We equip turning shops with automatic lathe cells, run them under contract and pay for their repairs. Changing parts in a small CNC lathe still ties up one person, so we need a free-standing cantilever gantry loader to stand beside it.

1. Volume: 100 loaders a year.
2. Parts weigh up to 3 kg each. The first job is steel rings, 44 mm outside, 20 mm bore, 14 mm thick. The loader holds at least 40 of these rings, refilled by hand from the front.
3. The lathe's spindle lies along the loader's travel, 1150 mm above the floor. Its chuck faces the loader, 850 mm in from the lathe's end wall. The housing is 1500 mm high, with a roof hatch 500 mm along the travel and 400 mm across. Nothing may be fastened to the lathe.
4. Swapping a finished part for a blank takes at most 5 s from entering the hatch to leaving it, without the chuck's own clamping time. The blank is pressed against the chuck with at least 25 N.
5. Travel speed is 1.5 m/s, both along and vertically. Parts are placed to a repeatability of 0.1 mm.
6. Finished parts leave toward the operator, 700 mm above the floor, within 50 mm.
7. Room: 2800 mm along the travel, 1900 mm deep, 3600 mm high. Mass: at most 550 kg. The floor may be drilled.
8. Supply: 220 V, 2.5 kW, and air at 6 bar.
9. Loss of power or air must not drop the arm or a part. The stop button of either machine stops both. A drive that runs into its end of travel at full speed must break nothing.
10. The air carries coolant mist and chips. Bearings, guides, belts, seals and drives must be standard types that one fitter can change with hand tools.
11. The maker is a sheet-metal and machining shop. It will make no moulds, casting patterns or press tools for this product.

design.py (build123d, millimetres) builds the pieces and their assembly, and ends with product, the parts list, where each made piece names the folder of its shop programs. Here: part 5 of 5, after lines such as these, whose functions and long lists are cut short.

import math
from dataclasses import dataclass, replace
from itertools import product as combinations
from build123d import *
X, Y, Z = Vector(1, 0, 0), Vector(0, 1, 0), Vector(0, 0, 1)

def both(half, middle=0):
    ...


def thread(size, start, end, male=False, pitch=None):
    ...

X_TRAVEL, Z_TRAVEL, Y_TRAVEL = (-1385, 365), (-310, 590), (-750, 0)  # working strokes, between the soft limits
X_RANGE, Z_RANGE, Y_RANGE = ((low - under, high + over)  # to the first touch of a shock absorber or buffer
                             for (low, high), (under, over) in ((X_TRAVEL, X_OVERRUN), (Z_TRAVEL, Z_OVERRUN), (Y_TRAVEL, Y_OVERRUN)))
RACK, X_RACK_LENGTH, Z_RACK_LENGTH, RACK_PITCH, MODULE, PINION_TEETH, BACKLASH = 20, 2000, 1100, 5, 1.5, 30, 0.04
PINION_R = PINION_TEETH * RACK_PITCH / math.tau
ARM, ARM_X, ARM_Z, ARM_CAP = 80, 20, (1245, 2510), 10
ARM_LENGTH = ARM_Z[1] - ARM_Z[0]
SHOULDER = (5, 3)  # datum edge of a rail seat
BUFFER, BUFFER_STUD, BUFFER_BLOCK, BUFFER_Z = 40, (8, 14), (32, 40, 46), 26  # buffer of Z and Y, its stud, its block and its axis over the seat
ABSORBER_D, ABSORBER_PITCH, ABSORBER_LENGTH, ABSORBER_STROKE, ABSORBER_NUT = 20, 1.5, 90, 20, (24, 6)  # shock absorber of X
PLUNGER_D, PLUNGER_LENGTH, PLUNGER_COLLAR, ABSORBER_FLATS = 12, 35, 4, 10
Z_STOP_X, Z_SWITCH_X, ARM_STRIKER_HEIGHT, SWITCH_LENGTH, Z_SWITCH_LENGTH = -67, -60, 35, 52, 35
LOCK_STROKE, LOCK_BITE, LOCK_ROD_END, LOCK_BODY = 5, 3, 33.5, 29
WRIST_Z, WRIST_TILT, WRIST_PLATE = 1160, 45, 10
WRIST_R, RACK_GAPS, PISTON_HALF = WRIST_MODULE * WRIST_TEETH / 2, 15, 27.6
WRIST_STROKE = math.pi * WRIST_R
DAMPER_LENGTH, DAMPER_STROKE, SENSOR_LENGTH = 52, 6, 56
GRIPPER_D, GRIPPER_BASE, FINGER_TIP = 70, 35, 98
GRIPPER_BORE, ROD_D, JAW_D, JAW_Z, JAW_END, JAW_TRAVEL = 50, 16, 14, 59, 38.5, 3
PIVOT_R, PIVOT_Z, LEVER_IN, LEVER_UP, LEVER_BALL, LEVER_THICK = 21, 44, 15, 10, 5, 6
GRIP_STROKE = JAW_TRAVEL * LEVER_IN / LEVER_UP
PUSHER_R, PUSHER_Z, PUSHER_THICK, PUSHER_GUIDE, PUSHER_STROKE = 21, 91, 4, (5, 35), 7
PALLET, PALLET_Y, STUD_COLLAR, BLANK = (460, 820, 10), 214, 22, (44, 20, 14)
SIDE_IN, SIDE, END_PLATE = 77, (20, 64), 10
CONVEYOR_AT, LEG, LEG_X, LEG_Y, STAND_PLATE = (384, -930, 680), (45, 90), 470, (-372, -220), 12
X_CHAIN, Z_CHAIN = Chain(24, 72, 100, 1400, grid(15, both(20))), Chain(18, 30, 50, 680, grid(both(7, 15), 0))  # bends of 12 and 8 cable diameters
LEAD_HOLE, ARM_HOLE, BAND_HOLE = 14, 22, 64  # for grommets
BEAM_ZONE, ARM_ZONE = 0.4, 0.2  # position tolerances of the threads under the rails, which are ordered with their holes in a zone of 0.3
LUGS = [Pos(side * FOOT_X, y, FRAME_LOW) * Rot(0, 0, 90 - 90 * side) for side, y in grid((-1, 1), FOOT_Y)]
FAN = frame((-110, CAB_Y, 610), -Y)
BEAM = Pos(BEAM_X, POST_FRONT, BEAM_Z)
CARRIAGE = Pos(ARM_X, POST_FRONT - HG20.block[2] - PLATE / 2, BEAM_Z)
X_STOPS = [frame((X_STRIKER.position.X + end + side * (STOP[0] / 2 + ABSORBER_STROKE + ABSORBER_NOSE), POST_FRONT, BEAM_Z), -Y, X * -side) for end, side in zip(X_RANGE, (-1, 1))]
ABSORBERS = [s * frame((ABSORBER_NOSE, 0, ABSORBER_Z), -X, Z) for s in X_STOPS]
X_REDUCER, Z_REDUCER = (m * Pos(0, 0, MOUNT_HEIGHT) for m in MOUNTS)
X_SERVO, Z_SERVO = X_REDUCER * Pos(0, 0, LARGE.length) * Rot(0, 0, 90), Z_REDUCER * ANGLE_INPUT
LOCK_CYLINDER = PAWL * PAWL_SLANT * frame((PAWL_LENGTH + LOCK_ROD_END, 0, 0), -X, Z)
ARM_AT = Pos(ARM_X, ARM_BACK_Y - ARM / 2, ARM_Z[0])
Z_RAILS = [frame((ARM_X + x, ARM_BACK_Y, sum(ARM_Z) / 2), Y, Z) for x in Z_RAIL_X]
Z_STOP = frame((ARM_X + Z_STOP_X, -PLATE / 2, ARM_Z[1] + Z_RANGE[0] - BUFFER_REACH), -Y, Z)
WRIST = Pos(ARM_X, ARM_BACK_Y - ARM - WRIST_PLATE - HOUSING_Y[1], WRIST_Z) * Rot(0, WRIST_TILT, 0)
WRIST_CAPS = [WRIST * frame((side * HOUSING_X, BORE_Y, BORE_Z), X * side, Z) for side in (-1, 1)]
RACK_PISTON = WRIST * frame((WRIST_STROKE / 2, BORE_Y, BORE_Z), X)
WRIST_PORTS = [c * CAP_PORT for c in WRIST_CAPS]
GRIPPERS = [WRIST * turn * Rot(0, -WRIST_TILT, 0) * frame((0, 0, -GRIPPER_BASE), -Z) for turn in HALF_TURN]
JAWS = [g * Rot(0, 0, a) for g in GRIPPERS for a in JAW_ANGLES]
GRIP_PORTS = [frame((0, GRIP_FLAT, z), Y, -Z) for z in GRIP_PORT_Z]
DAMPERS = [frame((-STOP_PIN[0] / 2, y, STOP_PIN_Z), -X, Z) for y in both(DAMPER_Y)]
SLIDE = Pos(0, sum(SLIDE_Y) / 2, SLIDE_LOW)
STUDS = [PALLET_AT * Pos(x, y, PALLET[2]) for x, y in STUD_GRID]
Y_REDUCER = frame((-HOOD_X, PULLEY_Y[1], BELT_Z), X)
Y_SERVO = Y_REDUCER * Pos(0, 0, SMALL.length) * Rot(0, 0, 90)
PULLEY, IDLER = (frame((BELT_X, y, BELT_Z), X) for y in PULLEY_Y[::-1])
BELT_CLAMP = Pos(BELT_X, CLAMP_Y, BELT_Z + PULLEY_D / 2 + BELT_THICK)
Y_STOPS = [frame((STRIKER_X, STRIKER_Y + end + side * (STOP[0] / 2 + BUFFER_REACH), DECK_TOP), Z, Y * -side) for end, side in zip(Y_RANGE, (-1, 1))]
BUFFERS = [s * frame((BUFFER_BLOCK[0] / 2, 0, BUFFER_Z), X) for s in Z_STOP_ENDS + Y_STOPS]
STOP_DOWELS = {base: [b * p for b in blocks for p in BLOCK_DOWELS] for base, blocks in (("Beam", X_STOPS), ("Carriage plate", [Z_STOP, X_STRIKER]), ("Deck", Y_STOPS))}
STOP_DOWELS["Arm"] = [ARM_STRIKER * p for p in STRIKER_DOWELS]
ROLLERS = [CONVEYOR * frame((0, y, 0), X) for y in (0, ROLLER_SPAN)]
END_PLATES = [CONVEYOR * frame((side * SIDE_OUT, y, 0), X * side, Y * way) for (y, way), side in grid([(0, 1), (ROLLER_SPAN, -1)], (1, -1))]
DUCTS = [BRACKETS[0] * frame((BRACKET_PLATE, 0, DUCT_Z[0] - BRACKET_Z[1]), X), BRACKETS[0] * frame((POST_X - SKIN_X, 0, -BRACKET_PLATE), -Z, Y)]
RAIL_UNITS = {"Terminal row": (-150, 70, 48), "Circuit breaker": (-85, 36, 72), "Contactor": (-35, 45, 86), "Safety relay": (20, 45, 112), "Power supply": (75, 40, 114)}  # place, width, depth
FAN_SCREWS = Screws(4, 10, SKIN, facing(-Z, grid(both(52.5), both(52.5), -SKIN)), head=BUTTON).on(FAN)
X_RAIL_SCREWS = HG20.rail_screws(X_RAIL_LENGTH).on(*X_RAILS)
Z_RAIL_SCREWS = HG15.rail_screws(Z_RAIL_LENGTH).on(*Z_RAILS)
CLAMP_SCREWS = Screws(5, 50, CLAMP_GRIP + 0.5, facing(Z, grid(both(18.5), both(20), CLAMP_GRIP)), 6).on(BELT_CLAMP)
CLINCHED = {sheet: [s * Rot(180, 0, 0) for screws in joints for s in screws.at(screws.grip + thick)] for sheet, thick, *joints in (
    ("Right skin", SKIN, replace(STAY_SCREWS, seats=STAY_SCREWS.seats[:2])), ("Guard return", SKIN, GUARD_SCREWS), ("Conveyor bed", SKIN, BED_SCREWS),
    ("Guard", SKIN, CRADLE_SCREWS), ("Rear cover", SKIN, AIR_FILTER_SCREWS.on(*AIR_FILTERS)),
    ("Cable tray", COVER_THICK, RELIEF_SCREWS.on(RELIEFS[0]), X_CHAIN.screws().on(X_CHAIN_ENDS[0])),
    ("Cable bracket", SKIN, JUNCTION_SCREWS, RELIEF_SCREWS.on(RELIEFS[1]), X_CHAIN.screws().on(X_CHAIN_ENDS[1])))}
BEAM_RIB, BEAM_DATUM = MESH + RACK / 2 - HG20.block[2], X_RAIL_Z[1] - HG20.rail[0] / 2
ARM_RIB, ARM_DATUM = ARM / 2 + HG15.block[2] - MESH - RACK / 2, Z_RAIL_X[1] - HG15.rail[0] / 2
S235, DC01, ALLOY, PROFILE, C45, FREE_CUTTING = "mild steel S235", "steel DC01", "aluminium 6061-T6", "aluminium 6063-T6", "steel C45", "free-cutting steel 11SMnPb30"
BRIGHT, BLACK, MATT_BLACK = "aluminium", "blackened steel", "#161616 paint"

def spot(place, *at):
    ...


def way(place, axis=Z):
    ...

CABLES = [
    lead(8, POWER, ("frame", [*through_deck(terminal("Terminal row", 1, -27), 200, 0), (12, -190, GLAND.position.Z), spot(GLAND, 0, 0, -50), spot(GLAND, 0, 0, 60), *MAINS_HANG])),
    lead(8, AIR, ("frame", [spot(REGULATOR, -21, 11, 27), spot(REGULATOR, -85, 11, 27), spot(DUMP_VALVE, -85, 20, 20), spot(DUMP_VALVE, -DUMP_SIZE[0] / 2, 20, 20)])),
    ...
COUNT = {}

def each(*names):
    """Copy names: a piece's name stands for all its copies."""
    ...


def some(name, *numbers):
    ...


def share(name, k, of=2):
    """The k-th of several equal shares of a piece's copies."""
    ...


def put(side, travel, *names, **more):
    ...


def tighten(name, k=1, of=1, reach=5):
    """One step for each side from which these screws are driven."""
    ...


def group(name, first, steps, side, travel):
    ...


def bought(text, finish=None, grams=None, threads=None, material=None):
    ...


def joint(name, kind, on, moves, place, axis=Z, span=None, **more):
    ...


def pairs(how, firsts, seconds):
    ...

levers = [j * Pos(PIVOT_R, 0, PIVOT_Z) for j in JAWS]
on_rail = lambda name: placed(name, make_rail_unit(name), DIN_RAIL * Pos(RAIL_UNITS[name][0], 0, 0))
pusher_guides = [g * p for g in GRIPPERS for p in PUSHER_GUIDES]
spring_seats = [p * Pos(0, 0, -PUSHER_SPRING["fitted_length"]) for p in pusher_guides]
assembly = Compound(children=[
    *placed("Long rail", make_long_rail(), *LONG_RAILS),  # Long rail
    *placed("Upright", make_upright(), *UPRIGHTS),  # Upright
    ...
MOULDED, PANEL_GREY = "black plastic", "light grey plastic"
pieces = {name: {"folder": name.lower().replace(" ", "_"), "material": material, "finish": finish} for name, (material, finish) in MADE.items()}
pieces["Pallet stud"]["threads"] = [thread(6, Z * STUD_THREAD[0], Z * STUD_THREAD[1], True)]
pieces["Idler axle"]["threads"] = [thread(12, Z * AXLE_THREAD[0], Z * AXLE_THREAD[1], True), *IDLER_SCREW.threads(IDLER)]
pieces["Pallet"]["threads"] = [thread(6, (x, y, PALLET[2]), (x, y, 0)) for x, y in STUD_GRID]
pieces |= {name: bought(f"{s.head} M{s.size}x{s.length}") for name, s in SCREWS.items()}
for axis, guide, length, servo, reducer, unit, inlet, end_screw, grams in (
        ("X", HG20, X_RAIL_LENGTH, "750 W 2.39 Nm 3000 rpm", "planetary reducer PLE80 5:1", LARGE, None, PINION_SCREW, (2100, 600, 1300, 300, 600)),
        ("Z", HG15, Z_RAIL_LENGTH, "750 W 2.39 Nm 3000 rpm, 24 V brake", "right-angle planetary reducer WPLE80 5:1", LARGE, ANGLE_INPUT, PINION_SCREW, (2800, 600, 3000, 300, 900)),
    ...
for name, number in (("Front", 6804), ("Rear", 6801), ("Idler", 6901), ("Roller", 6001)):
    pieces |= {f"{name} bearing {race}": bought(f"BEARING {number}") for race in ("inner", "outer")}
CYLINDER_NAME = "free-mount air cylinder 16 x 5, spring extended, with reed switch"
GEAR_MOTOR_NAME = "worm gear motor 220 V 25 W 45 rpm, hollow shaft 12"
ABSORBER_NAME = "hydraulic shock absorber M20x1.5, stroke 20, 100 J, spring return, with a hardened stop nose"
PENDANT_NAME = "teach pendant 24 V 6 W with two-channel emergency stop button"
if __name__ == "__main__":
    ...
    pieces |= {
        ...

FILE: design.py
        "Rack piston seal": bought("ORING 28x2"), "Piston seal": bought("ORING 46x2"), "Support seal": bought("ORING 46x2"), "Rod seal": bought("ORING 15.5x2"),
        "Pinion key": bought("parallel key DIN 6885 A 6x6x25", "steel", 7), "Pulley key": bought("parallel key DIN 6885 A 5x5x25", "steel", 5), "Roller key": bought("parallel key DIN 6885 A 4x4x20", "steel", 2.5),
        **{f"{a} rack": bought(f"helical rack module 1.5, 20 x 20 x {n}, hardened and ground", BLACK, round(2.8 * n)) for a, n in (("X", X_RACK_LENGTH), ("Z", Z_RACK_LENGTH))},
        "Pinion": bought("helical pinion module 1.5, 30 teeth, bore 20, hardened and ground", BLACK, 340),
        "Oiler": bought("felt-wick rack oiler M8", "brass", 45, [thread(8, Z * 0, Z * -16, True)]),
        "Buffer": bought("polyurethane buffer 40 x 40 on a steel stud M8", "#c9a227 plastic", 85, [thread(BUFFER_STUD[0], Z * 0, Z * -BUFFER_STUD[1], True)]),
        "Shock absorber": bought(ABSORBER_NAME, BLACK, 140, [thread(ABSORBER_D, Z * ABSORBER_FLATS, Z * ABSORBER_LENGTH, True, ABSORBER_PITCH)]), "Absorber plunger": bought(ABSORBER_NAME, "steel", 30),
        "Absorber nut": bought("lock nut M20x1.5, 24 across flats, 6 thick", BLACK, 10, [thread(ABSORBER_D, Z * 0, Z * ABSORBER_NUT[1], pitch=ABSORBER_PITCH)]),
        "Pulley": bought("toothed pulley AT5, 20 teeth, bore 16", BRIGHT, 55),
        "Toothed belt": bought("toothed belt 25 AT5 x 2060, steel cord", "black rubber", 170),
        "Belt clamp": bought("toothed clamp plate for 25 AT5", BRIGHT, 85, CLAMP_SCREWS.threads(BELT_CLAMP)),
        "Conveyor belt": bought("endless PVC conveyor belt 148 x 1960", "#14452f rubber", 750),
        "Gear motor": bought(GEAR_MOTOR_NAME, "#123526 paint", 2900, material=ALLOY), "Gear motor output": bought(GEAR_MOTOR_NAME, "steel", 300),
        "Lock cylinder": bought(CYLINDER_NAME, BRIGHT, 55),
        "Lock rod": bought(CYLINDER_NAME, "steel", 15, [thread(6, Z * LOCK_ROD_END, Z * (LOCK_ROD_END + 8), True)]),
        **{name: bought("push-in air fitting M3 for 3 mm tube", "steel", 1, [thread(3, Z * 0, Z * -3, True)]) for name in ("Wrist fitting", "Gripper fitting")},
        "Valve manifold": bought("manifold of three 5/2 solenoid valves 24 V 1 W, one with two coils, two with an inlet check valve each; exhaust throttles and four sensor sockets", MOULDED, 300),
        "Junction box": bought("junction box with 3/2 solenoid valve 24 V 1 W, a check valve and a 10 ml air reservoir at its inlet and a quick-exhaust valve at its outlet", PANEL_GREY, 250),
        "Dump valve": bought("soft-start dump valve G1/4 24 V 3 W with pressure sensor", "#2a2a28 paint", 380, material=ALLOY), "Regulator": bought("filter regulator G1/4 with gauge", "#8d8d86 paint", 420, material=ALLOY),
        "Isolator": bought("enclosed two-pole isolator 230 V 20 A", "#5a5c54 plastic", 240),
        "Signal lamp": bought("LED signal lamp 24 V 3 W on folding foot", "#d9d6cf plastic", 350),
        "Pendant": bought(PENDANT_NAME, MOULDED, 1100), "Stop button": bought(PENDANT_NAME, "red plastic", 15),
        **{name: bought(f"inductive proximity sensor M12 x {length}, 24 V, range 4 on any metal", "steel", 30, [thread(12, Z * 0, Z * (length - 8), True, 1)])
           for name, length in (("Limit switch", SWITCH_LENGTH), ("Z limit switch", Z_SWITCH_LENGTH), ("X slow-down switch", SWITCH_LENGTH), ("Z slow-down switch", Z_SWITCH_LENGTH))},
        "Home switch": bought("inductive proximity sensor M16 24 V, range 5 on any metal", "chrome", 55, [thread(16, Z * 0, Z * 58, True, 1.5)]),
        "Fan": bought("fan 120 x 25, 24 V 4 W", MOULDED, 160, FAN_SCREWS.threads(FAN)), "Air filter": bought("louvred cabinet filter 150 x 150 with mat and gasket, IP54", PANEL_GREY, 120),
        "Servo drive": bought("servo drive 220 V 5.5 A, 17 A peak, built-in braking resistor 40 W, quick-stop input with its own torque limit, and safe torque off", "dark grey plastic", 1100),
        "Controller": bought("three-axis motion controller 24 V 10 W, 32 inputs and 16 outputs", "dark grey plastic", 900),
        "Mains filter": bought("mains filter 250 V 16 A", "steel", 300), "Braking resistor": bought("braking resistor 50 ohm, aluminium case", BRIGHT, 200),
        "Mounting rail": bought("top-hat rail 35 x 7.5 x 400", "zinc steel", 140), "Terminal row": bought("row of terminal blocks 32 A, one with a 1 A fuse, with rail clip", PANEL_GREY, 150),
        "Circuit breaker": bought("two-pole circuit breaker 230 V C16, with rail clip", "white plastic", 220), "Contactor": bought("contactor 18 A, coil 24 V, with rail clip", PANEL_GREY, 480),
        "Safety relay": bought("two-channel safety relay 24 V, three instant and four off-delayed contacts, with rail clip", "yellow plastic", 360), "Power supply": bought("power supply 220 V to 24 V 5 A, hold-up 80 ms at full load, with rail clip", BRIGHT, 600),

        "Standoff": bought("hexagon standoff M3 x 10, male and female", "brass", 2, [thread(3, Z * 0, Z * -7), thread(3, Z * -10, Z * -15, True)]),
        "Earth lug": bought("earth ring lug M4 with toothed lock washer", "brass", 3),
        **{name: bought(f"rubber grommet for a hole of {d}", "black rubber", 2, material="rubber") for name, d in (("Grommet", LEAD_HOLE), ("Arm grommet", ARM_HOLE), ("Large grommet", BAND_HOLE))},
        **{name: bought("rubber grommet strip, cut to length", "black rubber", 12, material="rubber") for name in ("Duct grommet", "Panel grommet")},
        "Cable entry": bought(f"split rubber cable entry grommet for three cables and a hole of {BAND_HOLE}, IP65", "black rubber", 30, material="rubber"),
        **{f"{a} chain end": bought(f"nylon energy chain {c.height} x {c.width}, radius {c.radius}, {c.length} long, with two end brackets", MOULDED, grams)
           for a, c, grams in (("X", X_CHAIN, 14), ("Z", Z_CHAIN, 8))},
        "Z anchor nut": bought("ISO4032 M4"), "Axle nut": bought("ISO4032 M12"), "Axle washer": bought("ISO7089 M12"),
        "Cable clamp": bought("split strain relief clamp for six cables", MOULDED, 18), "Clinch nut": bought("CLINCH M4"),
        "Lathe socket": bought("fourteen-pole panel socket M16 for the lathe's 24 V signals and stop circuit", "chrome", 15, [thread(16, Z * 0, Z * -14, True, 1.5)]),
        "Socket nut": bought("ISO4035 M16x1.5"), "Limit switch nut": bought("ISO4035 M12x1"),
        "Blank": bought("workpiece ring 44 x 20 x 14", "steel", 130) | {"prop": True},
    }

    nuts, dowels = iter(each("Clinch nut")), iter(each("Stop dowel"))
    clinched = {sheet: [next(nuts) for _ in places] for sheet, places in CLINCHED.items()}
    dowelled = {base: [next(dowels) for _ in places] for base, places in STOP_DOWELS.items()}
    GRIPS = {1: "grip down", 2: "grip side"}
    bodies = {
        "frame": each("Deck"),
        "carriage": each("Carriage plate", "X block", "X block screw", "Z block", "Z block screw", "Drive mount", "Mount screw", "Oiler", "X reducer", "Z reducer", "Reducer screw", "X servo", "Z servo",
                         "Servo screw", "Limit switch-1", "Z limit switch", "Cable bracket", "Cable bracket screw", "Junction box", "Junction screw", "Lock housing", "Lock cover", "Lock screw", "Lock cylinder", "Cylinder screw",
                         "Stop block-1", "Stop block screw", "Buffer block-1", "Z buffer screw", *some("Buffer", 1, 2), *dowelled["Carriage plate"],
                         "X slow-down switch", "Z slow-down switch", *each("Limit switch nut")[:-1],
                         "Carriage hood", "Hood screw", "X chain end-2", *share("X chain screw", 2), "Z chain end-1", "Z anchor screw", "Z anchor nut",
                         "Pinion cover", "Pinion cover screw", "Cable clamp-2", *share("Cable clamp screw", 2), *clinched["Cable bracket"]),
        "arm": each("Arm", "Arm grommet", "Arm cap", "Arm cap screw", "Arm dog", "Arm dog screw", "Z rail", "Z rail screw", "Z rack", "Z rack screw", "Valve manifold", "Manifold screw", "Wrist bracket", "Wrist bracket screw", "Bracket dowel",
                    "Wrist housing", "Housing screw", "Wrist cap", "Wrist cap screw", "Wrist fitting", "Front bearing outer", "Rear bearing outer",
                    "Stop plate", "Stop plate screw", "Damper", "Damper nut", "Wrist sensor", "Wrist sensor nut", "Arm striker", "Arm striker screw", *dowelled["Arm"], "Z chain end-2", "Z chain screw"),
        "head": each("Wrist shaft", "Front bearing inner", "Rear bearing inner", "Shaft shim", "Shaft nut", "Gripper block", "Flange screw", "Flange dowel", "Gripper cylinder", "Gripper fitting",
                     "Gripper support", "Support seal", "Rod seal", "Gripper head", "Gripper dowel", "Gripper screw", "Lever pin", "Stop pin", "Grip sensor", "Sensor screw", "Pusher spring"),
        "wrist piston": each("Rack piston", "Rack piston seal"),
        "pawl": each("Lock pawl", "Lock rod"),
        "table": each("Slide plate", "Bearer", "Bearer screw", "Y block", "Y block screw", "Pallet", "Pallet screw", "Pallet dowel", "Pallet stud", "Blank", "Belt post", "Belt clamp", "Clamp screw",
                      "Striker", "Striker screw"),
        "Y output": each("Y reducer output", "Pulley", "Pulley key", "Pulley washer", "Pulley screw"),
        "idler": each("Idler", "Idler bearing outer"),
        "drive roller": each("Drive roller", "Roller key", "Gear motor output", *share("Roller bearing inner", 1)),
        "tail roller": each("Tail roller", *share("Roller bearing inner", 2)),
        **{f"{a} output": each(f"{a} reducer output", *[f"{n}-{k}" for n in ("Pinion", "Pinion key", "Pinion washer", "Pinion screw")]) for k, a in enumerate("XZ", 1)},
        **{f"{a} rotor": each(f"{a} rotor", f"{a} reducer input", f"Hub screw-{k}") for k, a in enumerate("XYZ", 1)},
        **{f"piston {k}": [f"{n}-{k}" for n in ("Gripper piston", "Piston seal", "Piston magnet", "Rod collar", "Collar screw")] for k in GRIPS},
        **{f"pusher {k}": [f"Pusher-{k}", *share("Pusher screw", k)] for k in GRIPS},
        **{f"damper {k}": some("Damper rod", k) for k in (1, 2)},
        **{f"absorber {k}": some("Absorber plunger", k) for k in (1, 2)},
        **{f"lever {k}": some("Elbow lever", k) for k in range(1, len(JAWS) + 1)},
        **{f"jaw {k}": [f"{n}-{k}" for n in ("Jaw", "Finger", "Finger screw")] for k in range(1, len(JAWS) + 1)},
    }

    x_ends = X_RANGE[0] - ABSORBER_STROKE, X_RANGE[1] + ABSORBER_STROKE  # with a plunger pushed home
    joints = [
        joint("x", "slide", "frame", "carriage", CARRIAGE, X, x_ends, after={"z": Z_TRAVEL[1]}),  # the arm is raised over the guard before it travels
        joint("z", "slide", "carriage", "arm", Z_RAILS[0], X, Z_RANGE, after={"x": CONVEYOR_AT[0] - ARM_X}),  # the lower part of the stroke serves conveyor and lathe, beside the pallet
        joint("y", "slide", "frame", "table", SLIDE, Y, Y_RANGE),
        joint("wrist", "hinge", "arm", "head", WRIST, Z, (0, 180)),
        joint("wrist piston", "slide", "arm", "wrist piston", RACK_PISTON, -Z, (0, WRIST_STROKE)),
        joint("lock", "slide", "carriage", "pawl", LOCK_CYLINDER, Z, (0, LOCK_STROKE)),
        joint("conveyor", "hinge", "frame", "drive roller", ROLLERS[0]),
        joint("tail roller", "hinge", "frame", "tail roller", ROLLERS[1]),
        joint("idler", "hinge", "frame", "idler", IDLER),
    ]
    couples = [
        {"follows": "X output", "drive": "x", "ratio": math.degrees(1 / PINION_R), "between": ["Pinion-1", "X rack-1"]},
        {"follows": "Z output", "drive": "z", "ratio": -math.degrees(1 / PINION_R), "between": ["Pinion-2", "Z rack-1"]},
        {"follows": "Y output", "drive": "y", "between": ["Pulley-1", "Belt clamp-1"], "belt": "Toothed belt-1"},
        {"follows": "idler", "drive": "Y output", "between": ["Idler-1", "Pulley-1"], "belt": "Toothed belt-1"},
        {"follows": "tail roller", "drive": "conveyor", "between": ["Tail roller-1", "Drive roller-1"], "belt": "Conveyor belt-1"},
        {"follows": "wrist", "drive": "wrist piston", "ratio": math.degrees(1 / WRIST_R), "between": ["Wrist shaft-1", "Rack piston-1"]},
    ]
    for axis, on, reducer, servo in (("X", "carriage", X_REDUCER, X_SERVO), ("Z", "carriage", Z_REDUCER, Z_SERVO), ("Y", "frame", Y_REDUCER, Y_SERVO)):
        joints += [joint(f"{axis} output", "hinge", on, f"{axis} output", reducer), joint(f"{axis} rotor", "hinge", on, f"{axis} rotor", servo)]
        couples += [{"follows": f"{axis} rotor", "drive": f"{axis} output", "ratio": 5, "between": [f"{axis} reducer input-1", f"{axis} reducer output-1"], "unit": True}]
    joints += [joint(name, "slide", "head", f"piston {k}", GRIPPERS[k - 1], Z, both(GRIP_STROKE)) for k, name in GRIPS.items()]
    joints += [joint(f"pusher {k}", "slide", "head", f"pusher {k}", GRIPPERS[k - 1], -Z, (0, PUSHER_STROKE)) for k in GRIPS]
    damper_ranges = {1: (0, DAMPER_STROKE), 2: (-DAMPER_STROKE, 0)}
    joints += [joint(f"damper {k}", "slide", "arm", f"damper {k}", WRIST * DAMPERS[k - 1], -Z, span) for k, span in damper_ranges.items()]
    followers = [{"joint": f"damper {k}", "between": [f"Damper rod-{k}", "Stop pin-1"], "toward": 1} for k in damper_ranges]
    joints += [joint(f"absorber {k}", "slide", "frame", f"absorber {k}", place, -Z, (-ABSORBER_STROKE, 0)) for k, place in enumerate(ABSORBERS, 1)]
    followers += [{"joint": f"absorber {k}", "between": [f"Absorber plunger-{k}", "Stop block-1"], "toward": 1} for k in (1, 2)]
    springs = [{"copy": f"Pusher spring-{k + 1}", "from": ["head", list(seat.position)], "to": [f"pusher {k // 3 + 1}", list(top.position)]} for k, (seat, top) in enumerate(zip(spring_seats, pusher_guides))]
    loops = []
    for k, lever in enumerate(levers, 1):
        joints += [joint(f"lever {k}", "hinge", "head", f"lever {k}", lever, Y), joint(f"jaw {k}", "slide", "head", f"jaw {k}", lever * Pos(0, 0, JAW_Z - PIVOT_Z), X, both(JAW_TRAVEL))]
        loops += [{"type": "slot", "between": [other, f"lever {k}"], "at": list((lever * Pos(at)).position), "axis": list(way(lever, Y)), "along": list(way(lever, along))}
                  for other, at, along in ((f"piston {(k + 2) // 3}", X * -LEVER_IN, X), (f"jaw {k}", Z * LEVER_UP, Z))]
    stops = [{"joint": name, "at": at, "between": between} for name, span, *ends in [
        ("x", x_ends, ["Stop block-1", "Shock absorber-1"], ["Stop block-1", "Shock absorber-2"]),
        ("z", Z_RANGE, ["Arm cap-2", "Buffer-1"], ["Arm striker-1", "Buffer-2"]),
        ("y", Y_RANGE, ["Striker-1", "Buffer-3"], ["Striker-1", "Buffer-4"]),
        ("wrist piston", (0, WRIST_STROKE), ["Stop pin-1", "Damper-1"], ["Stop pin-1", "Damper-2"]),
        *[(f"pusher {k}", (0, PUSHER_STROKE), [f"Pusher screw-{3 * k}", f"Gripper head-{k}"], [f"Pusher screw-{3 * k}", f"Gripper support-{k}"]) for k in GRIPS],
        ("lock", (0, LOCK_STROKE), ["Lock rod-1", "Lock cylinder-1"], ["Lock rod-1", "Lock cylinder-1"]),
        *[(name, both(GRIP_STROKE), [f"Gripper piston-{k}", f"Gripper cylinder-{k}"], [f"Gripper piston-{k}", f"Gripper support-{k}"]) for k, name in GRIPS.items()],
    ] for at, between in zip(span, ends)]

    # All welds are MIG fillet or stitch welds.
    joins = [
        *pairs("weld", some("Long rail", 1, 3), some("Cross rail", 1, 3, 5)), *pairs("weld", some("Long rail", 2, 4), [*some("Cross rail", 2, 4, 6), "Deck"]),
        *pairs("weld", some("Upright", 3, 7), some("Cross rail", 7, 8)), *pairs("weld", ["Floor pan"], some("Cross rail", 1, 3)),
        *pairs("weld", ["Rim side"], ["Rim end"]), *pairs("weld", ["Rail bar"], ["Deck"]),
        *pairs("weld", ["Large gusset"], ["Left post", "Head plate", "Gusset flange"]), *pairs("weld", ["Small gusset"], ["Right post", "Head plate"]),
        *pairs("clamp", RAIL_UNITS, ["Mounting rail"]), *pairs("rests", ["Pendant"], ["Pendant cradle"]),
        *[[f"{a} reducer input-1", f"{a} rotor-1", "clamp"] for a in "XYZ"],
        # Grommets hold by their rubber lips, and clinch nuts by the sheet that flows into their groove
        *pairs("press", ["Grommet-1", "Cable entry"], ["Deck"]), *pairs("press", ["Grommet-2"], ["Right skin"]), *pairs("press", ["Grommet-3", "Large grommet"], ["Left post"]),
        ["Duct grommet-1", "Bracket plate-1", "press"], ["Duct grommet-2", "Bracket shelf-1", "press"], *pairs("press", ["Panel grommet"], ["Electrical panel"]),
        *[join for base, copies in (*clinched.items(), *dowelled.items()) for join in pairs("press", copies, [base])],
        *pairs("press", ["Stop pin"], ["Gripper block"]), *[[f"Piston magnet-{k}", f"Gripper piston-{k}", "glue"] for k in GRIPS],
        *pairs("press", ["Bracket dowel", "Arm grommet"], ["Arm"]), *pairs("press", ["Pallet dowel"], ["Slide plate"]), *pairs("press", ["Flange dowel"], ["Gripper block"]),
        *pairs("press", ["Front bearing outer", "Rear bearing outer"], ["Wrist housing"]), *pairs("press", ["Front bearing inner"], ["Wrist shaft"]),
        *pairs("press", ["Idler bearing outer"], ["Idler"]),
        *[[a, b, "press"] for a, b in zip(each("Roller bearing outer"), each("Bearing plate"))],
        *[[a, b, "rests"] for a, b in zip(each("Blank"), each("Pallet stud"))],
    ]
    for k, side, drum in ((1, "Left", "Drive roller"), (2, "Right", "Tail roller")):
        uprights, rails = share("Upright", k), share("Long rail", k)
        joins += [
            *pairs("weld", rails, [*uprights, f"{side} skin"]), *pairs("weld", some("Post pad", k), uprights[1:3]), *pairs("weld", share("Foot lug", k), rails[:1]),
            *pairs("weld", some("Bracket plate", k), [f"Bracket shelf-{k}", *share("Bracket gusset", k)]), *pairs("weld", some("Bracket shelf", k), share("Bracket gusset", k)),
            *pairs("weld", [f"{side} post"], [f"Post foot-{k}", "Tie tube", "Head plate", *share("Post rib", k)]), *pairs("weld", some("Post foot", k), share("Post rib", k)),
            *pairs("press", share("Roller bearing inner", k), [drum]),
        ]

    def drive_steps(axis, reducer, servo, wheel, k, screws):
        """Reducer on its plate, then the keyed wheel and the servo."""
        count = COUNT[wheel]
        return [
            *group(f"{axis} reducer with key", [f"{axis} reducer", f"{axis} reducer input", f"{axis} reducer output"], [put(way(reducer, X), 40, f"{wheel} key-{k}")], way(reducer), 60),
            *tighten(screws[0], k, count), put(-way(reducer), 90, f"{wheel}-{k}"), put(-way(reducer), 50, f"{wheel} washer-{k}"), *tighten(f"{wheel} screw", k, count),
            put(way(servo), 50, f"{axis} servo", f"{axis} rotor"), *tighten(screws[1], k, count), *tighten("Hub screw", "XYZ".index(axis) + 1, 3, 30)]

    def absorber_steps(k):
        place = X_STOPS[k - 1]
        fit = [put(way(place, X), 40, f"Shock absorber-{k}", f"Absorber plunger-{k}"), put(way(place, X), 90, f"Absorber nut-{k}")]
        return [*group(f"X stop {k}", some("Absorber block", k), fit, way(place), 80), *tighten("Absorber block screw", k, 2)]

    def buffer_steps(k, place, *buffers):
        return group(f"stop {k}", some("Buffer block", k), [put(way(BUFFERS[j - 1]), 20, f"Buffer-{j}") for j in buffers], way(place), 80)

    def guide_steps(axis, side, along):
        """The rails are screwed down first; the blocks then slide on from one end."""
        return [put(side, 60, f"{axis} rail"), *tighten(f"{axis} rail screw"), put(along, 800, f"{axis} block")]

    def gripper_steps(k):
        out, jaws = way(GRIPPERS[k - 1]), range(3 * k - 2, 3 * k + 1)
        return [
            put(out, 40, f"Gripper cylinder-{k}"), put(way(GRIPPERS[k - 1], Y), 15, *share("Gripper fitting", k), f"Grip sensor-{k}"), *tighten("Sensor screw", k, 2),
            *group(f"sealed piston {k}", some("Gripper piston", k), [put(-out, 20, f"Piston seal-{k}"), put(out, 30, f"Piston magnet-{k}")], out, 40),
            *group(f"sealed support {k}", some("Gripper support", k), [put(-out, 20, f"Support seal-{k}", f"Rod seal-{k}")], out, 40),
            *[s for j in jaws for s in group(f"pinned lever {j}", some("Elbow lever", j), [put(way(JAWS[j - 1], Y), 15, f"Lever pin-{j}")], out, 20)],
            put(out, 30, f"Rod collar-{k}"), *tighten("Collar screw", k, 2), put(out, 20, f"Gripper dowel-{k}"),
            *group(f"jaw head {k}", some("Gripper head", k), [*[put(way(JAWS[j - 1], X), 30, f"Jaw-{j}") for j in jaws], put(out, 30, *share("Pusher spring", k)),
                                                              put(out, 30, f"Pusher-{k}"), put(-out, 55, *share("Pusher screw", k))], out, 30),
            *tighten("Gripper screw", k, 2), *[put(way(JAWS[j - 1], X), 20, f"Finger-{j}") for j in jaws], *tighten("Finger screw", k, 2)]

    def with_nuts(sheet):
        return [put(way(place), 5, copy) for place, copy in zip(CLINCHED[sheet], clinched[sheet])]

    def sheet_steps(sheet, side, travel):
        return group(f"{sheet} with nuts", [sheet], with_nuts(sheet), side, travel)

    def bearing(name, k=1):
        return f"{name} bearing inner-{k}", f"{name} bearing outer-{k}"

    SIDES = ((1, -X), (2, X))
    cabinet = [
        {"put": ["Long rail-1"]}, put(X, 60, *some("Cross rail", 1, 3, 5)), put(X, 60, "Long rail-3"), put(Z, 60, "Floor pan"), put(Z, 60, "Upright"),
        put(Y, 60, *some("Cross rail", 7, 8)), *[put(out, 60, f"Post pad-{k}") for k, out in SIDES], put(Z, 60, *some("Long rail", 2, 4)), put(Z, 60, *some("Cross rail", 2, 4, 6)), put(Z, 60, "Deck"), put(Z, 40, "Rail bar"),
        *[put(out, 60, *share("Foot lug", k)) for k, out in SIDES], put(-X, 100, "Left skin"), *sheet_steps("Right skin", X, 100),
        put(Z, 20, "Grommet-1", "Cable entry"), put(X, 20, "Grommet-2", "Lathe socket"), {"put": each("Socket nut"), "path": [[-90, 0, 0], [0, 200, 0]]},
        *[s for k in range(1, len(LUGS) + 1) for s in group(f"foot {k}", some("Levelling foot", k), [put(Z, 40, f"Foot nut-{k}")], -Z, 40)], put(Z, 60, *share("Foot nut", 2)),
        *group("electrics", ["Electrical panel"], [
            put(Y, 40, "Mounting rail"), *tighten("Mounting rail screw"), put(-X, 420, *RAIL_UNITS), put(Y, 160, "Servo drive", "Controller", "Mains filter", "Braking resistor"), *tighten("Unit screw"),
            put(Y, 20, "Standoff"), put(Y, 160, "Output board"), *tighten("Board screw"), put(Y, 160, "Earth lug-1", "Panel grommet"), *tighten("Earth screw", 1, 2)], Y, 400),
        *tighten("Panel screw"), put(Z, 60, "Limit switch-2", *dowelled["Deck"]), {"put": ["Limit switch nut-8"], "path": [[0, 0, -70], [0, 200, 0]]}, *guide_steps("Y", Z, Y),
        put(-Y, 100, "Front skin"), *group("fan cover", ["Rear cover"], [*with_nuts("Rear cover"), put(-Y, 30, "Fan"), *tighten("Fan screw"), put(Y, 30, "Air filter"), *tighten("Filter screw")], Y, 60),
        *group("rim", ["Rim end-1"], [put(-Y, 30, "Rim side"), put(-Y, 30, "Rim end-2")], Z, 200), *tighten("Rim screw"), *tighten("Skin screw", reach=30)]
    table = [
        *group("Y drive", ["Motor bracket"], drive_steps("Y", Y_REDUCER, Y_SERVO, "Pulley", 1, ("Y reducer screw", "Y servo screw")), Z, 100),
        *group("Y idler", ["Idler"], [put(-X, 20, *bearing("Idler", 1)), put(X, 20, *bearing("Idler", 2)), put(X, 40, "Idler axle"), put(-X, 20, "Idler washer"), put(X, 60, "Idler bracket"),
                                      *tighten("Idler screw"), put(X, 30, "Axle washer"), put(X, 30, "Axle nut")], Z, 100),
        put(Z, 80, "Stop block-2"), *tighten("Deck stop screw"), {"put": each("Toothed belt"), "in_place": "wound"}, *tighten("Tension screw"), *tighten("Y bracket screw"),
        *buffer_steps(2, Y_STOPS[0], 3), *buffer_steps(3, Y_STOPS[1], 4), *tighten("Y buffer screw"),
        put(Z, 80, "Pulley guard", "Idler guard"), *tighten("Nip guard screw"),
        {"put": each("Belt clamp"), "path": [[0, 0, -3], [60, 0, 0], [0, 0, 80]]}, put(Z, 60, "Belt post"), put(Z, 30, "Cover post"),
        *group("gland cover", ["Centre cover"], [put(-Y, 20, "Gland"), put(Y, 20, "Gland nut")], Z, 100), *tighten("Centre cover screw"),
        put(Z, 100, "Switch bracket"), *tighten("Switch bracket screw"), *group("home switch", ["Home switch"], [put(X, 40, "Switch nut-2")], -X, 40),
        {"put": ["Switch nut-1"], "path": [[27, 0, 0], [0, 0, 50]]},
        *group("slide", ["Slide plate"], [put(-Z, 30, "Bearer", "Striker"), *tighten("Bearer screw"), *tighten("Striker screw"), put(Z, 30, "Pallet dowel")], Z, 120),
        *tighten("Y block screw"), *tighten("Clamp screw"), put(Z, 30, "Pallet"), *tighten("Pallet screw"), put(Z, 30, "Pallet stud")]
    column = [
        *[s for k, out in SIDES for s in group(f"bracket {k}", some("Bracket plate", k), [put(out, 30, f"Bracket shelf-{k}"), put(out, 180, *share("Bracket gusset", k))], out, 100)], *tighten("Bracket bolt"),
        *group("column", ["Tie tube"], [put(-X, 30, "Left post"), put(X, 30, "Right post"), put(-Z, 30, "Post foot"), put(Y, 60, *some("Post rib", 1, 3)), put(-Y, 60, *some("Post rib", 2, 4)),
                                        put(Z, 30, "Head plate"), put(-Y, 100, "Large gusset", "Small gusset"), put(-Y, 100, "Gusset flange")], Z, 400), *tighten("Post bolt"),
        *group("beam", ["Beam"], [put(Z, 40, "X rack"), *tighten("X rack screw"), *guide_steps("X", -Y, X), put(-Y, 40, *dowelled["Beam"]), *absorber_steps(1), *absorber_steps(2),
                                  put(Y, 30, "Switch dog"), *tighten("Dog screw"), *sheet_steps("Cable tray", Y, 30), *tighten("Tray screw"),
                                  put(Z, 60, "X chain end-1", "Cable clamp-1"), *tighten("X chain screw", 1, 2), *tighten("Cable clamp screw", 1, 2)], Z, 60), *tighten("Beam bolt", reach=300),
        *[put(way(p), 35, f"Duct grommet-{k}") for k, p in enumerate(DUCTS, 1)], put(X, 20, "Grommet-3", "Large grommet", "Earth lug-2"), *tighten("Earth screw", 2, 2),
        put(-Y, 100, "Column panel"), *tighten("Column panel screw"),
        put(-X, 60, "Dump valve", "Regulator", "Isolator"), *tighten("Post unit screw", reach=70)]
    carriage = [
        *group("arm and carriage", ["Arm"], [
            put(X, 40, "Z rack"), *tighten("Z rack screw"), *guide_steps("Z", Y, Z), put(-Z, 30, "Arm cap-1"), put(Z, 30, "Arm cap-2"), *tighten("Arm cap screw"),
            put(Z, 30, "Arm dog"), *tighten("Arm dog screw"),
            put(-X, 50, "Valve manifold", "Arm grommet"), *tighten("Manifold screw"), put(-Y, 30, "Bracket dowel"),
            put(-X, 50, "Z chain end-2", *dowelled["Arm"]), *tighten("Z chain screw"), put(-X, 50, "Arm striker"), *tighten("Arm striker screw"),
            *group("carriage plate", ["Carriage plate"], [*[put(way(place), 20, copy) for place, copy in zip(STOP_DOWELS["Carriage plate"], dowelled["Carriage plate"])],
                                                          *buffer_steps(1, Z_STOP, 1, 2), *tighten("Z buffer screw"), put(Y, 80, "Stop block-1"), *tighten("Stop block screw"),
                                                          put(Y, 60, "Z limit switch", "Z slow-down switch"), put(Y, 40, *some("Limit switch nut", 5, 6, 7))], Y, 60),
            *tighten("Z block screw")], -Y, 100), *tighten("X block screw"),
        *group("cable bracket", ["Cable bracket"], [*with_nuts("Cable bracket"), put(Z, 100, "Limit switch-1", "X slow-down switch"),
                                                    put(Z, 70, *some("Limit switch nut", 1, 2)), put(-Z, 40, *some("Limit switch nut", 3, 4))], Z, 120),
        *tighten("Cable bracket screw"), put(Z, 80, "Junction box"), *tighten("Junction screw"),
        put(Z, 80, "X chain end-2", "Cable clamp-2"), *tighten("X chain screw", 2, 2), *tighten("Cable clamp screw", 2, 2),
        *[s for k, (axis, reducer, servo) in enumerate((("X", X_REDUCER, X_SERVO), ("Z", Z_REDUCER, Z_SERVO)), 1) for s in group(
            f"{axis} drive", some("Drive mount", k), [*drive_steps(axis, reducer, servo, "Pinion", k, ("Reducer screw", "Servo screw")), put(way(reducer, -X), 50, f"Oiler-{k}"),
                                                      put(way(reducer, Y), 20, f"Pinion cover-{k}"), *tighten("Pinion cover screw", k, 2)], way(reducer, Y), 330)],
        *tighten("Mount screw"),
        *group("fall lock", ["Lock housing"], [*group("pawl and cylinder", ["Lock cylinder", "Lock rod"], [put(way(LOCK_CYLINDER), 20, "Lock pawl")], -Y, 40), *tighten("Cylinder screw"), put(-Y, 20, "Lock cover")], -Y, 250),
        *tighten("Lock screw"),
        *group("hood", ["Carriage hood"], [put(Z, 80, "Z chain end-1"), put(Z, 80, "Z anchor nut"), *tighten("Z anchor screw")], Z, 400), *tighten("Hood screw")]
    shaft_way, bore_way = way(WRIST), way(WRIST, X)
    wrist = [
        *group("wrist", ["Wrist housing"], [
            *group("sealed rack piston", ["Rack piston"], [put(-bore_way, 10, "Rack piston seal-1"), put(bore_way, 10, "Rack piston seal-2")], bore_way, 80),
            *[put(way(cap), 40, f"Wrist cap-{k}") for k, cap in enumerate(WRIST_CAPS, 1)], *tighten("Wrist cap screw"),
            put(Y, 30, "Wrist bracket"), *tighten("Housing screw"),
            *group("twin gripper", ["Gripper block"], [put(-Y, 30, "Stop pin"), *gripper_steps(1), *gripper_steps(2), put(shaft_way, 30, "Flange dowel"), put(shaft_way, 30, "Wrist shaft"), *tighten("Flange screw"),
                                                       put(shaft_way, 100, *bearing("Front"))], -shaft_way, 130),
            put(shaft_way, 30, *bearing("Rear")), put(shaft_way, 30, "Shaft shim"), put(shaft_way, 30, "Shaft nut"), put(shaft_way, 20, "Wrist fitting"),
            put(-bore_way, 30, "Stop plate"), *tighten("Stop plate screw"), *[put(-bore_way, 60, f"Damper-{k}", f"Damper rod-{k}") for k in damper_ranges],
            put(-bore_way, 60, "Wrist sensor"), put(-bore_way, 20, "Damper nut", "Wrist sensor nut")], -Y, 100),
        *tighten("Wrist bracket screw")]
    covers = [
        put(-X, 120, "Left end cap"), put(X, 120, "Right end cap"), *tighten("End cap screw"), put(-Y, 40, "Beam cover"), *tighten("Cover screw"), put(X, 30, "Signal lamp"), *tighten("Lamp screw"),
        *sheet_steps("Guard return", -Y, 300), *tighten("Return screw"), *sheet_steps("Guard", -Y, 350), *tighten("Guard screw"), put(Y, 100, "Guard spacer"), *tighten("Guard bolt"),
        put(-Y, 60, "Pendant cradle"), *tighten("Cradle screw", reach=60), put(Z, 280, "Pendant", "Stop button")]
    conveyor = [
        *group("conveyor", ["Conveyor bed"], [
            *with_nuts("Conveyor bed"), put(X, 30, "Side rail-1"), put(-X, 30, "Side rail-2"), *tighten("Bed screw"),
            *[s for k, drum, side in ((1, "Drive roller", -Y), (3, "Tail roller", Y)) for s in group(f"{drum} in its plates", [drum], [
                put(way(END_PLATES[j - 1]), 70, *names) for j in (k, k + 1) for names in (bearing("Roller", j), some("Bearing plate", j))], side, 140)],
            {"put": each("Conveyor belt"), "in_place": "wound"},
            *[s for k, p in enumerate(END_PLATES[2:], 1) for s in group(f"jack {k}", some("Jack block", k), tighten("Tracking screw", k, 2), way(p), 30)], *tighten("Jack block screw"),
            *tighten("Bearing plate screw"), put(X, 60, "Motor plate"), *tighten("Motor plate screw"), put(Y, 20, "Roller key"),
            put(X, 60, "Gear motor", "Gear motor output"), *tighten("Gear motor screw"),
            *group("stand", ["Sole"], [put(Z, 30, "Leg"), put(Z, 30, "Saddle"), *tighten("Leg screw")], -Z, 80), *tighten("Saddle screw"), put(-X, 30, "Conveyor stay"), *tighten("Stay screw", 2, 2)], X, 400),
        *tighten("Stay screw", 1, 2)]

    def rail_threads(screws, place, edge, zone):
        """They are cut in the set-up of the rail seats, and measured from seat, datum edge and the first thread."""
        mouths, middles = (screws.at(screws.grip + depth, place) for depth in (0, screws.size))
        return {"general": "ISO 2768-mK", "datums": [list((mouths[0].position + mouths[1].position) / 2), list(edge), list(middles[0].position)],
                "features": [{"at": list(p.position), "d": screws.size, "position": zone} for p in middles]}

    tolerances = {"Beam": rail_threads(X_RAIL_SCREWS, BEAM, (0, -SHOULDER[1] / 2, BEAM_DATUM), BEAM_ZONE),
                  "Arm": rail_threads(Z_RAIL_SCREWS, ARM_AT, (ARM_DATUM, (ARM + SHOULDER[1]) / 2, ARM_LENGTH / 2), ARM_ZONE)}

    first_row, raised, pressed, shut = WRIST.position.Y - STUDS[0].position.Y, Z_TRAVEL[1] - 5, 5, -2.9
    face = WRIST_Z - GRIPPER_BASE - PUSHER_Z - PUSHER_THICK - BLANK[2]  # underside of a ring that just touches the pusher
    touch, set_down = STUDS[0].position.Z + STUD_COLLAR - face, CONVEYOR_AT[2] + SIDE[1] / 2 - face - pressed
    product = {
        "name": "Cantilever gantry loader for a CNC lathe",
        "yearly": 100,
        # It stands by itself, but with the carriage out and the arm up it would tip at 6 degrees: on site, anchors M10 hold its feet and sole to the floor; until they are tight, two loose hand clamps on the lower X rail, not modelled here, hold the carriage between the posts
        "pieces": pieces, "bodies": bodies, "joins": joins, "joints": joints, "couples": couples, "loops": loops, "stops": stops, "followers": followers, "springs": springs, "tolerances": tolerances,
        "drives": [  # servo torque x 5 x the reducer's efficiency over the pitch radius; cylinders at 5 and 6 bar
            {"joint": "x", "by": ["X servo-1", "X rotor-1"], "rated": 475, "peak": 1425, "speed": 1500},
            {"joint": "z", "by": ["Z servo-1", "Z rotor-1"], "rated": 465, "peak": 1395, "speed": 1500, "brake": True},
            {"joint": "y", "by": ["Y servo-1", "Y rotor-1"], "rated": 375, "peak": 1125, "speed": 1000},
            {"joint": "wrist piston", "by": ["Wrist cap-2", "Rack piston-1"], "rated": 360, "peak": 430, "speed": 34},
            *[{"joint": name, "by": [f"Gripper cylinder-{k}", f"Gripper piston-{k}"], "rated": 790, "peak": 950, "speed": 45} for k, name in GRIPS.items()],
            {"joint": "lock", "by": ["Lock cylinder-1", "Lock rod-1"], "rated": 55, "peak": 70, "speed": 200},
            {"joint": "conveyor", "by": ["Gear motor-1", "Gear motor output-1"], "rated": 3, "peak": 4, "speed": 270},
        ],
        "tools": [{"on": f"Gripper head-{k}", "at": list((GRIPPERS[k - 1] * Pos(0, 0, FINGER_TIP)).position), "payload_kg": 3} for k in GRIPS],
        # 220 V, 11 A: mains lead -> terminals -> isolator -> C16 breaker -> filter -> contactor -> three servo drives and, through a 1 A fuse and a relay contact of the output board, the conveyor motor (0.3 A).
        #   Earth: terminals -> lugs on the panel and on the left post, and a core in each motor cable.
        #   X drive -> power cable (4.8 A, 14.4 A peak) and encoder cable -> X servo; Z drive likewise, with the brake pair in the power cable and the braking resistor;
        #   Y drive -> power cable (2.8 A, 8.4 A peak) and encoder cable -> Y servo. X and Y brake into their drives' own resistors. The controller commands the drives over a bus lead.
        # 24 V, 5 A: power supply, fed ahead of the contactor -> controller, safety relay, output board (3 A fuse), fan, pendant and sensors.
        #   Output board, on this rail: relays for the wrist valve's two coils, two gripper valves, lamp and conveyor.
        # Safe 24 V, 2 A: power supply -> a delayed contact of the safety relay -> the board's second inlet -> relays for the Z brake (0.5 A), lock valve and dump valve.
        #   The pendant's stop button opens the safety relay. Its instant contacts make the three drives brake (X and Y under 0.1 s, Z at 1.4 times its rated torque in 0.12 s) and tell the controller; after 0.3 s its delayed
        #   contacts open both channels of the drives' safe torque off, the contactor and the safe 24 V, so brake, fall lock and dump valve drop whatever the controller does.
        #   Through the socket, both channels of the lathe's stop button lie in series with the pendant's, and one instant contact stops the lathe.
        #   Controller inputs: the two Y limit switches and the dump valve's pressure sensor by their own leads; the X limit switch (a dog at each end), the two Z limit switches, the two slow-down switches
        #   and the lock's reed switch by the junction box and the signal cable; two wrist sensors and two grip sensors (open, part held) by the manifold and the Z chain; the lathe's signals by the socket.
        #   Soft limits end each working stroke. While a slow-down switch is covered, its axis is held to 400 mm/s toward that end, whatever the program or the position count says.
        #   A limit switch stops its axis at peak torque, short of the shock absorber or buffer; these take the full speed if nothing brakes. All of these switches open when covered.
        #   Z takes its reference at the top, before X and Y move.
        # Air, 6 bar: filter regulator -> dump valve -> X chain -> junction box and lock valve -> Z chain -> manifold -> wrist and grippers.
        #   The lock cylinder empties through a quick-exhaust valve, so the pawl goes in as soon as the lock valve drops: after a stop, or when the arm sinks unbidden.
        #   On loss of mains the drives brake at once, Z with the same torque limit, while the power supply's hold-up keeps the lock open.
        #   On loss of air the pressure sensor makes the controller brake Z with the same torque limit and then drop the lock valve; until then the reservoir behind the check valve feeds that valve alone.
        #   Without current the wrist valve stays where it is, and each gripper valve holds its jaws shut behind a check valve of its own. The throttles set the wrist's swing to 0.75 s.
        "cables": CABLES,
        "order": [*cabinet, *table, *column, *carriage, *wrist, *covers, *conveyor, put(Z, 40, "Blank")],
        "show": [
            {"move": {"x": 16, "y": first_row - 200, "grip down": GRIP_STROKE, "grip side": GRIP_STROKE}, "seconds": 0.5},
            {"move": {"z": touch}, "seconds": 0.3},
            {"move": {"z": touch - pressed, "pusher 1": pressed}, "seconds": 0.1},
            {"move": {"grip down": shut}, "seconds": 0.2},
            {"move": {"z": raised}, "seconds": 0.8},
            {"move": {"x": X_TRAVEL[0] + 15, "y": first_row - 600}, "seconds": 1.1},
            {"move": {"z": 0}, "seconds": 0.7},
            {"move": {"grip side": shut, "pusher 2": pressed}, "seconds": 0.2},
            {"move": {"wrist piston": WRIST_STROKE}, "seconds": 0.8},
            {"move": {"grip down": GRIP_STROKE, "pusher 1": 0}, "seconds": 0.2},
            {"move": {"z": raised}, "seconds": 0.7},
            {"move": {"x": CONVEYOR_AT[0] - ARM_X}, "seconds": 1.3},
            {"move": {"z": set_down}, "seconds": 0.9},
            {"move": {"grip side": GRIP_STROKE}, "seconds": 0.2},
            {"move": {"z": touch, "pusher 2": 0, "conveyor": 130}, "seconds": 0.5},
        ],
        "spec": {"grams": 470000, "volts": 220, "watts": 2500,
                 # Each flow is given from a fitting to its chamber; before that the air runs through bought valves and the tubes under "cables"
                 "flows": [{"of": "air", "bar": 6, "in": list(spot(port, 0, 0, 6)), "out": list(spot(port, 0, 0, -depth)), "bore": 1.5}
                           for port, depth in ((WRIST_PORTS[0], 10), *[(g * GRIP_PORTS[0], 14) for g in GRIPPERS])]},
    }
